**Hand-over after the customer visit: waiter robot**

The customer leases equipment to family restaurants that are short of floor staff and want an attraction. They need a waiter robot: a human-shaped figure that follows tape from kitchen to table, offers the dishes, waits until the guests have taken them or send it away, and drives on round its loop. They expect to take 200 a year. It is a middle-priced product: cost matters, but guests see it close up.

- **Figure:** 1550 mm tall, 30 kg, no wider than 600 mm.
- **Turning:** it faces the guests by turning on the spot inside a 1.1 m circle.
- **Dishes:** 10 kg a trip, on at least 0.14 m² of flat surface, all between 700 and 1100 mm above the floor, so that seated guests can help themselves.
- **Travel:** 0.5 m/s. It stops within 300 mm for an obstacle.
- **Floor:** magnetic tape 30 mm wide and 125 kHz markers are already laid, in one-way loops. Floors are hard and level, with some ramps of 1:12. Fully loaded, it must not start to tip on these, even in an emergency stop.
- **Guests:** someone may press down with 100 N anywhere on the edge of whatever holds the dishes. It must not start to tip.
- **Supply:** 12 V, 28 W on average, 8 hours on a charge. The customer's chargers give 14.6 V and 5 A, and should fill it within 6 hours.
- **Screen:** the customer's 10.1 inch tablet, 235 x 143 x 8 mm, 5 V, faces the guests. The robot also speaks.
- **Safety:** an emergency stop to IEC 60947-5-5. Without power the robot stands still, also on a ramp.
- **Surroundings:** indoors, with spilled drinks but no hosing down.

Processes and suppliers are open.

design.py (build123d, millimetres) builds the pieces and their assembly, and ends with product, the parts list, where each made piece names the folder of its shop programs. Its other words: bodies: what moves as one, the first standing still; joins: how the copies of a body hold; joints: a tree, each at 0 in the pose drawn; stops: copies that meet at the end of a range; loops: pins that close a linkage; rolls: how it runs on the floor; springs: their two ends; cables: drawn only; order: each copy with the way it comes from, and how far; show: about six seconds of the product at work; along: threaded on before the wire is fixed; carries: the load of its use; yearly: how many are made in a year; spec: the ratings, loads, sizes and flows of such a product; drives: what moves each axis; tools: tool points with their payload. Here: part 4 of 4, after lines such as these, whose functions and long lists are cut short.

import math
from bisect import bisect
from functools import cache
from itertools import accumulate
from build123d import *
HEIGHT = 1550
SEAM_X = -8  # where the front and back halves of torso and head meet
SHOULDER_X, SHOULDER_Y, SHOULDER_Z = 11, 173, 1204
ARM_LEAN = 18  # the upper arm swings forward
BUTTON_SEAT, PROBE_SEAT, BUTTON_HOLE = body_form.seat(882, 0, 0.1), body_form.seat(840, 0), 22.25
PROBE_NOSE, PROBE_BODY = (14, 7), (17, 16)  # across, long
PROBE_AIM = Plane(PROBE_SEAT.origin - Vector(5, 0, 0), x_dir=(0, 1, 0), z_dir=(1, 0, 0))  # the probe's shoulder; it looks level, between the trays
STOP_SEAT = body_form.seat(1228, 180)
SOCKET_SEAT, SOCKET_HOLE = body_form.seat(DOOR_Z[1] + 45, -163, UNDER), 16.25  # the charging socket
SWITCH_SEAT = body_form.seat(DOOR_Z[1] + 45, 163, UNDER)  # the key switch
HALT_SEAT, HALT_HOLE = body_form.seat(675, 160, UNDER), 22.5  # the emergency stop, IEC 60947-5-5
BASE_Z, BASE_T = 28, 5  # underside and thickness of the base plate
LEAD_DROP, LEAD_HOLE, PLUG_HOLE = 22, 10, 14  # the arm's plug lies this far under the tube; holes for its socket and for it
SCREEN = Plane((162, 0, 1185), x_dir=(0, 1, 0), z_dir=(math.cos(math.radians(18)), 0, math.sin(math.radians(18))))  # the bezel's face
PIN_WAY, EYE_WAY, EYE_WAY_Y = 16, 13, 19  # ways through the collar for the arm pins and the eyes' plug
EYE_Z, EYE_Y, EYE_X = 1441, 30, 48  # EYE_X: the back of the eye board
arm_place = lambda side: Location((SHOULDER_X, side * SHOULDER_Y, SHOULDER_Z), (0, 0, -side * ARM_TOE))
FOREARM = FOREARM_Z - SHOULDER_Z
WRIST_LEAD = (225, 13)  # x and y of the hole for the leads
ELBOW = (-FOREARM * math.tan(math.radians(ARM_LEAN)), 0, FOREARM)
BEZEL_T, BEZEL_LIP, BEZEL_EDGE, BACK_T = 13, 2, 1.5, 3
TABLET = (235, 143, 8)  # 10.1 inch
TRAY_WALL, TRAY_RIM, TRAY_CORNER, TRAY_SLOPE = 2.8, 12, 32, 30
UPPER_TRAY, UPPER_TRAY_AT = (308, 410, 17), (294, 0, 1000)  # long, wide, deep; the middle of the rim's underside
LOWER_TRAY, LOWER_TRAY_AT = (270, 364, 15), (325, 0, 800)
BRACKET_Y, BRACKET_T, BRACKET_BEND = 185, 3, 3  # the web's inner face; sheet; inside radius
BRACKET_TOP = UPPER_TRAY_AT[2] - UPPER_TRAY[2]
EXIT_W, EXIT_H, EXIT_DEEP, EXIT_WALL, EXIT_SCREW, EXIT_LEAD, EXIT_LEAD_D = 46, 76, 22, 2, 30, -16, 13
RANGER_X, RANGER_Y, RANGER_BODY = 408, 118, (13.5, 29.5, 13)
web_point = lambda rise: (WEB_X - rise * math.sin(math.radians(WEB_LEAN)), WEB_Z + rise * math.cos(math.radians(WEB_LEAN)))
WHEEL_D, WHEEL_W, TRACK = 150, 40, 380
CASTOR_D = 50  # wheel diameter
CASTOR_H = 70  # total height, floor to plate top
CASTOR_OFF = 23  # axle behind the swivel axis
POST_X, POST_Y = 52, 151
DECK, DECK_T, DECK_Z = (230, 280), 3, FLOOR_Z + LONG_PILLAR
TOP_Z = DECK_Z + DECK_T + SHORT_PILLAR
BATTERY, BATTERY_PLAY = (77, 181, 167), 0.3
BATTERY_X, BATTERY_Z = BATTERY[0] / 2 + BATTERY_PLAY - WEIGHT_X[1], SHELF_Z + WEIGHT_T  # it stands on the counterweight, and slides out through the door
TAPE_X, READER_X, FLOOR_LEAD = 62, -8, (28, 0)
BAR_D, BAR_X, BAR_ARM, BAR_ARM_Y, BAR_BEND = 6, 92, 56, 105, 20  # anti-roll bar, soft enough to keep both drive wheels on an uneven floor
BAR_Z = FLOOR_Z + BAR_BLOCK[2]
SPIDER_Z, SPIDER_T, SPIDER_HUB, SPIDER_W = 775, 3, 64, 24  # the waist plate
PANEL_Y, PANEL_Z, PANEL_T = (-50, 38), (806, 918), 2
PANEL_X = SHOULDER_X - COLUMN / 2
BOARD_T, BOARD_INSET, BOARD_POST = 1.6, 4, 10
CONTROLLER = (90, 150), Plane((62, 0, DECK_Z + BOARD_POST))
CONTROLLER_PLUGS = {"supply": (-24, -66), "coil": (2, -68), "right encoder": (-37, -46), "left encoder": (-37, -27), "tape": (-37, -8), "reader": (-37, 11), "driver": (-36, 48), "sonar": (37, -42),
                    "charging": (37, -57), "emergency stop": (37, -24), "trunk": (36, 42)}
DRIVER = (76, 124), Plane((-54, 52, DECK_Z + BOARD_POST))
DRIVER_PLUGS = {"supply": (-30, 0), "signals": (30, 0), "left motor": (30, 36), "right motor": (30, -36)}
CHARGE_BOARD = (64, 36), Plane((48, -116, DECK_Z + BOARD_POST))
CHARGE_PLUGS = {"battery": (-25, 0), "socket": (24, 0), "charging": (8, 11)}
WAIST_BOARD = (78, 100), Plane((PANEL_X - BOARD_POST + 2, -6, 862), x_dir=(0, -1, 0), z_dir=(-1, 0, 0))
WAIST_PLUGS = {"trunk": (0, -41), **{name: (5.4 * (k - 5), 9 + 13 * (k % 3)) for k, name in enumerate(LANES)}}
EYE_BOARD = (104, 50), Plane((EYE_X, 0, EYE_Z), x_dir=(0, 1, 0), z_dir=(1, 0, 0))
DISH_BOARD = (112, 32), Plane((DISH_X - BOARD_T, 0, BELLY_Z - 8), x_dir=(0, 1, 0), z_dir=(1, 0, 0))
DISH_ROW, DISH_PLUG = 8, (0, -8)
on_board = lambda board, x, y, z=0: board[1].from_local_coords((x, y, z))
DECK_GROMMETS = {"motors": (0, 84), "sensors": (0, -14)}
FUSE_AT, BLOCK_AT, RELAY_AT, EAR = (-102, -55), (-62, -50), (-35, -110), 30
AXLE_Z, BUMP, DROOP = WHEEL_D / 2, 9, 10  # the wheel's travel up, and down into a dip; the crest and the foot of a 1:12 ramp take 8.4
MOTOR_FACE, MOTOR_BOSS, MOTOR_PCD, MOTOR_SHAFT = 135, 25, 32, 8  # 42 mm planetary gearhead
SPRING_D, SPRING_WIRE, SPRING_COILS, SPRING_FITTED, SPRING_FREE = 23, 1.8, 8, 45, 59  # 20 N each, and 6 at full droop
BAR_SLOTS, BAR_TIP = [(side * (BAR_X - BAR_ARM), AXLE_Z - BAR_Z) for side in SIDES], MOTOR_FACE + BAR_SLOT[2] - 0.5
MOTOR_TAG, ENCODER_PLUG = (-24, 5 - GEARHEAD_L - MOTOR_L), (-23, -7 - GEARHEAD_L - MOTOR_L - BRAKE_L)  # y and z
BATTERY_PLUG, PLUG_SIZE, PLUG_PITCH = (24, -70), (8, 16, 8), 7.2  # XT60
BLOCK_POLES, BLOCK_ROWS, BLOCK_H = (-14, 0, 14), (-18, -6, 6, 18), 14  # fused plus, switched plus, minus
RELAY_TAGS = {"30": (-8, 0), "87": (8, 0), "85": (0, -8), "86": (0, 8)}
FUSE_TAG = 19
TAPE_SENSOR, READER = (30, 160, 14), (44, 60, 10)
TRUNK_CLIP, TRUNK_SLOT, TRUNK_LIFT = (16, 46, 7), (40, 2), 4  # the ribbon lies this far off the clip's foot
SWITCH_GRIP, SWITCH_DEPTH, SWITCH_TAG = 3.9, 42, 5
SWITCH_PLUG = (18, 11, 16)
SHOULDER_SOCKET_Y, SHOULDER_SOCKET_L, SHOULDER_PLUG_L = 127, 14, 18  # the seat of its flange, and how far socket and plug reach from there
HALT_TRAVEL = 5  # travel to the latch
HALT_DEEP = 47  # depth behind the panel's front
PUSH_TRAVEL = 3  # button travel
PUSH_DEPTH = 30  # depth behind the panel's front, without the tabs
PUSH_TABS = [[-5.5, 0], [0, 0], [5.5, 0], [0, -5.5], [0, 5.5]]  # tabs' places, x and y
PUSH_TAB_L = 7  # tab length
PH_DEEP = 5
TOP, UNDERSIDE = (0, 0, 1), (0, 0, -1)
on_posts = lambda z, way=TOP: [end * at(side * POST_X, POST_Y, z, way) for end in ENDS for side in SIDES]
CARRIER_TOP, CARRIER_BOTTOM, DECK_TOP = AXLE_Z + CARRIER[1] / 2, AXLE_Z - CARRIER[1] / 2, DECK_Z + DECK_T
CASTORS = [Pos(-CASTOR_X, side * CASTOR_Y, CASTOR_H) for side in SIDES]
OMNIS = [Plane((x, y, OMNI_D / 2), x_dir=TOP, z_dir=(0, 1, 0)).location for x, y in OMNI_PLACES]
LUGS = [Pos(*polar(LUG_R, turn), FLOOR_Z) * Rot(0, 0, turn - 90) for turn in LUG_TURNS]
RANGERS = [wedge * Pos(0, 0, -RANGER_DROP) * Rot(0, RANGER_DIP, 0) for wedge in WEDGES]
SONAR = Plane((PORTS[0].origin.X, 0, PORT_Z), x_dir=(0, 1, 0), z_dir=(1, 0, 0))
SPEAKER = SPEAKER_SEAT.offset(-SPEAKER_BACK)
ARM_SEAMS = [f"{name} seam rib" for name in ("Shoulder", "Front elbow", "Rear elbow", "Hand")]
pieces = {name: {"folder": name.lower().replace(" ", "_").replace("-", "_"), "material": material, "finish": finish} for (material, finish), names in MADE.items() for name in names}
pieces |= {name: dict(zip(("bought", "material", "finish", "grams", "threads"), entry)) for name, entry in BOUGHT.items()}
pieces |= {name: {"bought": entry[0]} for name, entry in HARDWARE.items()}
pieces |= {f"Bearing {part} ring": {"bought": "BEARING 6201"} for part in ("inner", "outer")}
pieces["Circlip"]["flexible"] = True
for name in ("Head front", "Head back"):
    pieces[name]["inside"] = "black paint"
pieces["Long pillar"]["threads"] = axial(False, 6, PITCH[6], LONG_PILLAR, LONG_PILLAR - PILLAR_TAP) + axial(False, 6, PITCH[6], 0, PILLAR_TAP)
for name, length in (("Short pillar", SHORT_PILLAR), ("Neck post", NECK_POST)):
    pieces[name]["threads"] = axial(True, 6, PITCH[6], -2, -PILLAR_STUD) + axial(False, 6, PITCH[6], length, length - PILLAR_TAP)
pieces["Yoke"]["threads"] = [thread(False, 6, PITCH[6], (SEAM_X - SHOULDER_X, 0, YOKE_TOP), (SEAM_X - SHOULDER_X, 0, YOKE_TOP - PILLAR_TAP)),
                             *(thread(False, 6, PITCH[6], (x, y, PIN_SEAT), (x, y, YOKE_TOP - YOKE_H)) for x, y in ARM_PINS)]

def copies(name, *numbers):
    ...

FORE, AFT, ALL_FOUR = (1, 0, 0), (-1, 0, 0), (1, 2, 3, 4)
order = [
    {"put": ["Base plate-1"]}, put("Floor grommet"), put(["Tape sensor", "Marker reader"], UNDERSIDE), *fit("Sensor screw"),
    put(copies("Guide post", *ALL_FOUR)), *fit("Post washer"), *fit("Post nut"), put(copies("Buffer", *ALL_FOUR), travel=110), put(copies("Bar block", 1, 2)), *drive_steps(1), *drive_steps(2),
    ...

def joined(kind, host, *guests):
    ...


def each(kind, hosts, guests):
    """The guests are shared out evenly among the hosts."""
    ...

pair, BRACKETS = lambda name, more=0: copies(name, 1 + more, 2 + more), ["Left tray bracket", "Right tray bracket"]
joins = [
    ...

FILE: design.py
    *each("press", 2 * pair("Motor carrier"), copies("Guide bush", *range(1, 9))), *each("press", 2 * pair("Axle"), copies("Bearing inner ring", *ALL_FOUR)),
    *each("snap", pair("Bearing housing"), pair("Circlip")),
    # the shells are bonded with methacrylate
    *(join for hand in ("Left", "Right") for join in joined("glue", f"{hand} skirt side", "Apron", "Seam strip", "Hatch frame", "Door frame", "Waist band")),
    *each("glue", ["Left skirt side", "Right skirt side"], copies("Skirt lug", *range(1, len(LUGS) + 1))), *joined("glue", "Apron", "Probe ring", "Sonar", "Left bib strip", "Right bib strip"),
    *joined("glue", "Probe ring", "Probe"), *joined("glue", "Torso front", "Left shoulder rim", "Right shoulder rim"),
    *joined("glue", "Torso front", "Torso back", "Neck collar", "Left accent", "Right accent", "Speaker holder", "Dish sensor hood", "Screen mount"), *joined("glue", "Torso back", "Neck collar"),
    *joined("glue", "Head front", "Head back", "Head core"), *joined("glue", "Head back", "Head core"),
    *(join for half in ("front", "back") for join in (*joined("glue", f"Torso {half}", *pair("Torso seam rib")), *joined("glue", f"Head {half}", "Head seam rib"))),
    *(join for n, hand in ((1, "Left"), (2, "Right")) for half in ("outer", "inner") for join in joined("glue", f"{hand} {half} arm", *(f"{name}-{n}" for name in ARM_SEAMS))),
    *joined("glue", "Torso front", *pair("Shoulder socket")),
    *(join for n, hand in ((1, "Left"), (2, "Right")) for host in ("arm tube", "outer arm", "inner arm") for join in joined("glue", f"{hand} {host}", f"Upper arm rib-{n}", f"Forearm rib-{n}")),
    *(join for hand in ("Left", "Right") for join in joined("glue", f"{hand} outer arm", f"{hand} inner arm", f"{hand} shoulder cap")),
    # resin doesn't melt, so its inserts are set in epoxy
    *joined("glue", "Hatch frame", *copies("Hatch insert")),
    # silicone, which is cut to reach the eye board
    *joined("glue", "Head front", "Visor"),
    *(join for bracket in BRACKETS for join in joined("glue", bracket, "Upper tray", "Lower tray")), *each("glue", pair("Exit switch box"), pair("Exit switch")),
    *joined("glue", "Upper tray", *pair("Ranger wedge")), *each("glue", pair("Ranger wedge"), pair("Ranger")),
    *joined("glue", "Battery strap", "Battery pad"), *joined("glue", "Counterweight", "Battery cradle"), *joined("glue", "Screen back", "Screen pad"),
    *joined("glue", "Column", *pair("Trunk clip")), *joined("glue", "Top deck", "Trunk clip-3"),
]

bodies, joints, stops, springs, drives, loops = {"frame": [], "anti-roll bar": ["Anti-roll bar-1"]}, [], [], [], [], []
for n, hand, side in ((1, "left", 1), (2, "right", -1)):
    carrier, wheel, two, four = f"{hand} carrier", f"{hand} wheel", (2 * n - 1, 2 * n), range(4 * n - 3, 4 * n + 1)
    bodies[carrier] = [*(f"{name}-{n}" for name in ("Motor carrier", "Gear motor", "Bearing housing", "Outer spacer", "Circlip")), *copies("Bearing outer ring", n, n + 2),
                       *copies("Guide bush", *two, 2 * n + 3, 2 * n + 4), *copies("Buffer", 2 * n + 3, 2 * n + 4), *copies("Motor screw", *four), *copies("Housing screw", *four)]
    bodies[wheel] = [*(f"{name}-{n}" for name in ("Axle", "Motor shaft", "Coupling", "Key", "Wheel hub", "Tyre", "Wheel washer", "Wheel screw")), *copies("Bearing inner ring", n, n + 2),
                     *copies("Inner spacer", n, n + 2), *copies("Coupling screw", *two)]
    joints += [{"name": f"{hand} springing", "type": "slide", "on": "frame", "moves": carrier, "at": (0, side * POST_Y, AXLE_Z), "axis": TOP, "range": [-DROOP, BUMP]},
               {"name": wheel, "type": "hinge", "on": carrier, "moves": wheel, "at": (0, side * TRACK / 2, AXLE_Z), "axis": (0, 1, 0)}]
    stops += [{"joint": f"{hand} springing", "at": -DROOP, "between": [f"Guide bush-{2 * n}", f"Buffer-{2 * n}"]},
              {"joint": f"{hand} springing", "at": BUMP, "between": [f"Buffer-{2 * n + 4}", f"Spring retainer-{2 * n}"]}]
    springs += [{"copy": f"Wheel spring-{k}", "from": [carrier, tuple(on_posts(CARRIER_TOP)[k - 1].position)], "to": ["frame", tuple(on_posts(CARRIER_TOP + SPRING_FITTED)[k - 1].position)]} for k in two]
    drives.append({"joint": wheel, "by": [f"Gear motor-{n}", f"Motor shaft-{n}"], "rated": 2.7, "peak": 5, "speed": 450, "brake": True})
    loops.append({"between": [carrier, "anti-roll bar"], "type": "slot", "along": FORE, "at": (BAR_X - BAR_ARM, side * (BAR_TIP - 5), BAR_Z), "axis": (0, 1, 0)})
joints.append({"name": "anti-roll bar", "type": "hinge", "on": "frame", "moves": "anti-roll bar", "at": (BAR_X, 0, BAR_Z), "axis": (0, 1, 0),
               "range": [math.degrees(math.asin(travel / BAR_ARM)) for travel in (-DROOP, BUMP)]})
for n, hub in enumerate(OMNIS, 1):
    bodies[f"front wheel {n}"] = [f"Omni wheel-{n}"]
    joints.append({"name": f"front wheel {n}", "type": "hinge", "on": "frame", "moves": f"front wheel {n}", "at": tuple(hub.position), "axis": (0, 1, 0)})
for n, swivel in enumerate(CASTORS, 1):
    axle = swivel * Pos(-CASTOR_OFF, 0, CASTOR_D / 2 - CASTOR_H)
    bodies |= {f"castor {n}": [f"Castor fork-{n}"], f"castor wheel {n}": [f"Castor wheel-{n}"]}
    joints += [{"name": f"castor {n}", "type": "hinge", "on": "frame", "moves": f"castor {n}", "at": tuple(swivel.position), "axis": TOP},
               {"name": f"castor wheel {n}", "type": "hinge", "on": f"castor {n}", "moves": f"castor wheel {n}", "at": tuple(axle.position), "axis": (0, 1, 0)}]
for name, cap, seat, travel in (("start button", "Start button-1", BUTTON_SEAT, PUSH_TRAVEL), ("stop button", "Stop button-1", STOP_SEAT, PUSH_TRAVEL),
                                ("emergency stop", "Emergency stop head-1", HALT_SEAT, HALT_TRAVEL)):
    bodies[name] = [cap]  # each springs back by its own works; the two stops latch in until they are released
    joints.append({"name": name, "type": "slide", "on": "frame", "moves": name, "at": tuple(seat.origin), "axis": tuple(-seat.z_dir), "range": [0, travel]})


def lead(d, colour, *corners):
    """A cable that runs straight between its corners and rounds each on a little over three diameters."""
    corners = [Vector(corner) for corner in corners]
    ways = [(b - a).normalized() for a, b in zip(corners, corners[1:])]
    marks = [(corners[0], ways[0])]
    for corner, before, after in zip(corners[1:], ways, ways[1:]):
        reach = max(3.4 * d * math.tan(math.radians(before.get_angle(after) / 2)), d)
        marks += [(corner - before * reach, before), (corner + after * reach, after)]
    return {"d": d, "finish": f"{colour} plastic", "through": [["frame", tuple(point), tuple(way)] for point, way in [*marks, (corners[-1], ways[-1])]]}


def sprung_lead(side, x, plug, d, colour, *corners):
    """It rises from a plug of the motor in a free bow, which takes up the wheel's travel."""
    cable = lead(d, colour, *corners)
    cable["through"].insert(0, ["left carrier" if side > 0 else "right carrier", (x, side * (MOTOR_FACE + plug[1]), AXLE_Z - plug[0]), TOP])
    return cable


over = lambda point, z: (*tuple(point)[:2], z)
arch = lambda start, z, end: (start, over(start, z), over(end, z), end)
plugged = lambda board, place, way, reach, z=0: (on_board(board, *place, BOARD_T + z) + Vector(way) * reach, on_board(board, *place, BOARD_T + z))
socket = lambda board, place, z: (over(on_board(board, *place), z), on_board(board, *place, BOARD_T))
screw = lambda row, pole: (BLOCK_AT[0] + BLOCK_ROWS[row], BLOCK_AT[1] + BLOCK_POLES[pole], DECK_TOP + BLOCK_H)
fuse_tag = lambda side: (FUSE_AT[0], FUSE_AT[1] + side * FUSE_TAG, DECK_TOP + BLOCK_H)
relay_tag = lambda name: (RELAY_AT[0] + RELAY_TAGS[name][0], RELAY_AT[1] + RELAY_TAGS[name][1], DECK_TOP + 30)
battery_pole = lambda side: (BATTERY_X + BATTERY_PLUG[0], BATTERY_PLUG[1] - side * PLUG_PITCH / 2, BATTERY_Z + BATTERY[2] + PLUG_SIZE[2])
rising = lambda name, dx, dy, start, end: [(DECK_GROMMETS[name][0] + dx, DECK_GROMMETS[name][1] + dy, z) for z in (start, end)]
behind = lambda seat, depth, reach, x=0: (seat.from_local_coords((x, 0, -depth - reach)), seat.from_local_coords((x, 0, -depth)))
FUSED, SWITCHED, MINUS = range(3)
POWER_D, LOGIC_D, SIGNAL_D, POLE, CLAMP_H = 3.2, 2.4, 3, 2.54, 5  # 2.5 mm2; 1.5 mm2; several cores; half a terminal's pitch, and the height of its mouth
RIBBON_T = 1.2  # the trunk: 30 cores, 38 wide
TABLET_D = 3.5  # the tablet's lead: a supply pair of 0.34 mm2 and a signal pair
LOW, MIDDLE, HIGH = 270, 288, 304  # the heights at which leads cross the middle deck


def entering(board, place, way, pole, z, reach=22):
    """Down from that height and into a screw terminal's mouth."""
    outside, inside = plugged(board, (place[0] + pole * POLE * abs(way[1]), place[1] + pole * POLE * abs(way[0])), way, reach, CLAMP_H)
    return over(outside, z), outside, inside


def motor_leads(side):
    name, z = ("left motor", 145) if side > 0 else ("right motor", 160)
    for pole, colour in ((1, "red"), (-1, "black")):
        down, outside, inside = entering(DRIVER, DRIVER_PLUGS[name], FORE, pole, LOW + 2 * pole, 24 + 3 * pole)
        foot, top = rising("motors", 3 * pole, 1 + pole * POLE if side > 0 else -4.5, z, outside.Z if side > 0 else down[2])
        yield sprung_lead(side, 2.5 * pole, MOTOR_TAG, LOGIC_D, colour, (foot[0], 48 + 18 * side, z), foot, top, *([inside] if side > 0 else [down, outside, inside]))


def encoder_lead(side):
    y, plug = side * (MOTOR_FACE + ENCODER_PLUG[1]), CONTROLLER_PLUGS["left encoder" if side > 0 else "right encoder"]
    return sprung_lead(side, 0, ENCODER_PLUG, SIGNAL_D + 0.5, "grey", (50, y, 148), (66, y, 148), (66, y - 8, 212), *rising("sensors", 3 * side, -3, 212, LOW + 4 - 4 * side), *socket(CONTROLLER, plug, LOW + 4 - 4 * side))


def floor_lead(name, side, start):
    x, y = FLOOR_LEAD[0] + 1.5 * side, 2.5 * side
    return lead(SIGNAL_D, "black", (start, y, BASE_Z - 8), (x, y, BASE_Z - 8), (x, y, 165), *rising("sensors", 3 * side, 3, 190, LOW + 4 - 4 * side), *socket(CONTROLLER, CONTROLLER_PLUGS[name], LOW + 4 - 4 * side))


def lane(name, z, *corners, colour="grey", d=SIGNAL_D, aside=0):
    """From its plug on the waist board up the column's back to that height."""
    bend, plug = (point + (0, aside, 0) for point in plugged(WAIST_BOARD, WAIST_PLUGS[name], AFT, 14))
    return lead(d, colour, plug, bend, over(bend, PANEL_Z[1] - 4), (PANEL_X - 6, plug.Y, PANEL_Z[1] + 20), (PANEL_X - 6, plug.Y, z), *corners)


def twin(name, z, corners, end, spread=(0, 1, 0)):
    """A lead out and a lead back, side by side; at the end they part to their terminals."""
    for side, colour in ((1, "red"), (-1, "black")):
        yield lane(name, z, *(Vector(corner) + (0, side, 0) for corner in corners), *(point + Vector(spread) * side for point in end), colour=colour, d=1.8, aside=side)


def arm_leads(side, hand):
    """To the socket in the shoulder; from its plug along the tube's inner side and out under the wrist, where each ends in a plug again."""
    inside = lambda x, y, z: (arm_place(side) * Pos(x, side * y, z)).position
    (x, z), lean = web_point(EXIT_LEAD), math.tan(math.radians(ARM_LEAN))
    mouth, plug = ((RANGERS[side < 0] * Pos(depth - 6.5, 0, -4)).position for depth in (-2, PH_DEEP))
    for name, apart in (("exit", 1), ("ranger", -1)):
        e, wrist = 1.7 * apart, inside(WRIST_LEAD[0] + 1.7 * apart, -WRIST_LEAD[1] - 1, FOREARM)
        shoulder = lambda y: (SHOULDER_X + e, side * y, SHOULDER_Z - LEAD_DROP)
        yield lane(f"{hand} {name}", 1115 + 10 * apart, (SHOULDER_X - 24 + 2 * e, side * 70, SHOULDER_Z - 50 - 2 * e), shoulder(100), shoulder(SHOULDER_SOCKET_Y - SHOULDER_SOCKET_L), colour="black")
        way = [shoulder(SHOULDER_SOCKET_Y + SHOULDER_PLUG_L), shoulder(156), inside(60 * lean + e, -17, -60),
               inside(ELBOW[0] - 24 * lean + e, -16, FOREARM + 24 + e), inside(ELBOW[0] + 24 + e, -15, FOREARM + e), inside(WRIST_LEAD[0] + e, -WRIST_LEAD[1] - 1, FOREARM + e), over(wrist, z + 2 - 2 * apart)]
        ends = ([(x, side * (BRACKET_Y - 30), z), (x, side * (BRACKET_Y + BRACKET_T + EXIT_DEEP - 13 + PH_DEEP), z)] if apart > 0 else
                [(wrist.X, side * 88, z + 4), (wrist.X, side * 88, mouth.Z), (RANGER_X - 60, side * 88, mouth.Z), mouth + (-18, 0, 0), mouth, plug])
        yield lead(SIGNAL_D, "black", *way, *ends)


# Rails
#   12 V, 20 A fuse: battery (12 V 20 Ah) - fuse - terminal block - key switch - terminal block.
#   Charging, 5 A: socket - charge board (ideal diode, 7 A fuse) - terminal block. The socket is dead without the charger; with it, the controller keeps the relay open.
#   12 V drives, 12 A at most: terminal block - relay (40 A) - driver board (two bridges) - a pair of 1.5 mm2 to each motor, which the shunts hold to 6 A (5 N m).
#   12 V logic, 3 A fuse on the controller: tape sensor, marker reader, the start button's lamp, and the stop circuit.
#   Stop circuit, 0.6 A: stop button - emergency stop - the relay's coil and both brakes, which share the encoders' cables. The emergency stop has its own cable, and its
#     second contact its own input. Either button, the key or a blown fuse cuts the drives and lets the brakes fall in, which hold 1.6 N m a wheel.
#     The controller then opens both bridges, so that the motors add nothing to the brakes. Only the start button sends it off again.
#   Braking by the bridges is capped at 0.8 m/s2: the controller takes the speed down a ramp that the encoders check, and never shorts or reverses a running motor.
#     It brakes at 0.3 m/s2 in service, and at the cap for an obstacle, for lost tape, or when the shunts show that it pushes on something.
#   5 V, 3 A from the controller's converter: sonar, and by the trunk and the waist board tablet, eyes, speaker amplifier, dish sensor, rangers, exit switches and probe.
#     The converter is set to 5.2 V, which makes up for the drop on the way to the tablet.
#   3.3 V, 0.8 A on the controller: processor, voice memory, radio, the RS-232 lines of both floor sensors, and both encoders.
# Each sensor and button has its own plug and input, and each lead to skirt, column or arm a keyed plug where these part.
# On each board only a left and a right lead of one kind share a plug; the stop circuit's are latching Micro-Fit, each of its own shape.
# The probe's echoes from within 330, which are the robot's own dishes, are passed over.
cables = [
    lead(POWER_D, "red", *arch(battery_pole(1), HIGH - 10, fuse_tag(-1))), lead(POWER_D, "black", *arch(battery_pole(-1), HIGH - 4, screw(0, MINUS))),
    lead(POWER_D, "red", *arch(fuse_tag(1), LOW - 4, screw(0, FUSED))),
    *(lead(POWER_D, "red", *behind(SWITCH_SEAT, SWITCH_DEPTH - 9 + SWITCH_PLUG[2], 20, side * SWITCH_TAG)[::-1], (-140, 40 - side * SWITCH_TAG, HIGH + 30), over(end, HIGH + 4 + 4 * side), end)
      for end, side in ((screw(3, FUSED), 1), (screw(2, SWITCHED), -1))),
    lead(POWER_D, "red", *arch(screw(1, SWITCHED), MIDDLE - 4, relay_tag("30"))),
    lead(POWER_D, "red", relay_tag("87"), over(relay_tag("87"), MIDDLE), (relay_tag("87")[0], -10, MIDDLE), *entering(DRIVER, DRIVER_PLUGS["supply"], AFT, 1, MIDDLE)),
    lead(POWER_D, "black", screw(1, MINUS), over(screw(1, MINUS), LOW + 6), *entering(DRIVER, DRIVER_PLUGS["supply"], AFT, -1, LOW + 6)),
    *(lead(LOGIC_D, colour, screw(3, pole), over(screw(3, pole), LOW + 2 * side), *entering(CONTROLLER, CONTROLLER_PLUGS["supply"], (0, -1, 0), side, LOW + 2 * side, 20 - 4 * side))
      for colour, pole, side in (("red", SWITCHED, -1), ("black", MINUS, 1))),
    *(lead(1.6, "blue", relay_tag(tag), over(relay_tag(tag), LOW + 10), *socket(CONTROLLER, (CONTROLLER_PLUGS["coil"][0] + dx, CONTROLLER_PLUGS["coil"][1]), LOW + 10)) for tag, dx in (("86", -1.5), ("85", 1.5))),
    *(lead(LOGIC_D, colour, *behind(SOCKET_SEAT, 15.5, 30, 3.5 * side)[::-1], (-155, -60 - 3.5 * side, HIGH + 50), (-105, -100 - 2 * side, HIGH + 26),
           *socket(CHARGE_BOARD, (CHARGE_PLUGS["socket"][0], -2 * side), HIGH + 16))
      for colour, side in (("red", 1), ("black", -1))),
    *(lead(LOGIC_D, colour, end, over(end, HIGH - 8), *entering(CHARGE_BOARD, CHARGE_PLUGS["battery"], AFT, side, HIGH - 8)) for colour, end, side in (("red", screw(1, FUSED), -1), ("black", screw(2, MINUS), 1))),
    lead(SIGNAL_D, "grey", *socket(CHARGE_BOARD, CHARGE_PLUGS["charging"], LOW)[::-1], *socket(CONTROLLER, CONTROLLER_PLUGS["charging"], LOW)),
    lead(4, "yellow", *behind(HALT_SEAT, HALT_DEEP, 25)[::-1], (-128, 75, 520), (-128, 75, HIGH + 60), (70, 45, HIGH + 60), *socket(CONTROLLER, CONTROLLER_PLUGS["emergency stop"], HIGH + 60)),
    lead(5, "grey", *socket(CONTROLLER, CONTROLLER_PLUGS["driver"], MIDDLE - 4)[::-1], *socket(DRIVER, DRIVER_PLUGS["signals"], MIDDLE - 4)),
    *motor_leads(1), *motor_leads(-1), encoder_lead(1), encoder_lead(-1),
    floor_lead("tape", 1, TAPE_X - TAPE_SENSOR[0] / 2), floor_lead("reader", -1, READER_X + READER[0] / 2),
    lead(SIGNAL_D, "black", *behind(SONAR, 21, 40)[::-1], (150, -42, LOW), *socket(CONTROLLER, CONTROLLER_PLUGS["sonar"], LOW)),
    lead(RIBBON_T, "grey", *socket(CONTROLLER, CONTROLLER_PLUGS["trunk"], TOP_Z - 40)[::-1], (SHOULDER_X, 0, TOP_Z - TRUNK_LIFT), (-DECK[0] / 2 - 10, 0, TOP_Z - TRUNK_LIFT), (-DECK[0] / 2 - 10, 0, TOP_Z + 20),
         (PANEL_X - TRUNK_LIFT, 0, TOP_Z + 30), (PANEL_X - TRUNK_LIFT, 0, SPIDER_Z - 35), (PANEL_X - 50, 0, SPIDER_Z), *plugged(WAIST_BOARD, WAIST_PLUGS["trunk"], AFT, 40)),
    *twin("speaker", 965, [(10, 28, 975), (50, 28, 975)], behind(SPEAKER, 20, 26), (0, 5, 0)),

    *twin("dish", 995, [(-8, 27, 1019), (42, 27, 1019)], plugged(DISH_BOARD, DISH_PLUG, AFT, 26, -BOARD_T), (0, 2, 0)),
    *arm_leads(1, "left"), *arm_leads(-1, "right"),
    *twin("eyes", 1145, [(-26, 8, 1170), (-26, 8, 1235), (SEAM_X, EYE_WAY_Y - 2, 1280), (SEAM_X, EYE_WAY_Y - 2, EYE_Z - 50)], plugged(EYE_BOARD, (0, 0), AFT, 50, -BOARD_T), (0, 2, 0)),
    *twin("stop", 1140, [(-30, 0, 1170)], behind(STOP_SEAT, PUSH_DEPTH + PUSH_TAB_L, 16, PUSH_TABS[2][0] / 2), (0, PUSH_TABS[2][0] / 2, 0)),
    lane("tablet", 1050, (-5, -28, 1080), (55, -28, 1110), *behind(SCREEN, BEZEL_LIP + TABLET[2], 75), d=TABLET_D),
    *twin("button", 978, [(55, -28, 978)], behind(BUTTON_SEAT, PUSH_DEPTH + PUSH_TAB_L, 26), (0, PUSH_TABS[2][0], 0)),
    lane("probe", 958, (45, -33, 958), *behind(PROBE_AIM, PROBE_BODY[1], 50)),
]


# It is sent off by the start button, carries its trays to the table, waits there, and goes on along its loop of tape. It never reverses, so its sensors all look forward.
RUN = 600
show = [{"move": {"start button": PUSH_TRAVEL}, "seconds": 0.4}, {"light": True, "seconds": 0.3}, {"move": {"roll": RUN}, "seconds": 2.4}, {"light": True, "seconds": 0.8},
        {"move": {"roll": 2 * RUN}, "seconds": 2.4}]

product = {
    "name": "Restaurant waiter robot",
    "yearly": 200,
    "pieces": pieces,
    "bodies": bodies,
    "joins": joins,
    "joints": joints,
    "stops": stops,
    "loops": loops,
    "springs": springs,
    "drives": drives,
    "rolls": {"along": FORE, "wheels": [["left wheel", "Tyre-1"], ["right wheel", "Tyre-2"], *([f"front wheel {n}", f"Omni wheel-{n}"] for n in ALL_FOUR),
                                        *([f"castor wheel {n}", f"Castor wheel-{n}"] for n in (1, 2))]},
    "tools": [{"on": "Upper tray-1", "at": (UPPER_TRAY_AT[0], 0, BRACKET_TOP + TRAY_WALL), "payload_kg": 6},
              {"on": "Lower tray-1", "at": (LOWER_TRAY_AT[0], 0, LOWER_TRAY_AT[2] - LOWER_TRAY[2] + TRAY_WALL), "payload_kg": 4}],
    "carries": [{"on": ["Upper tray-1"], "newtons": 60}, {"on": ["Lower tray-1"], "newtons": 40}],
    "cables": cables,
    "order": order,
    "show": show,
    "spec": {"size": [None, None, HEIGHT], "grams": 30000, "volts": 12, "watts": 28, "run_hours": 8},
}
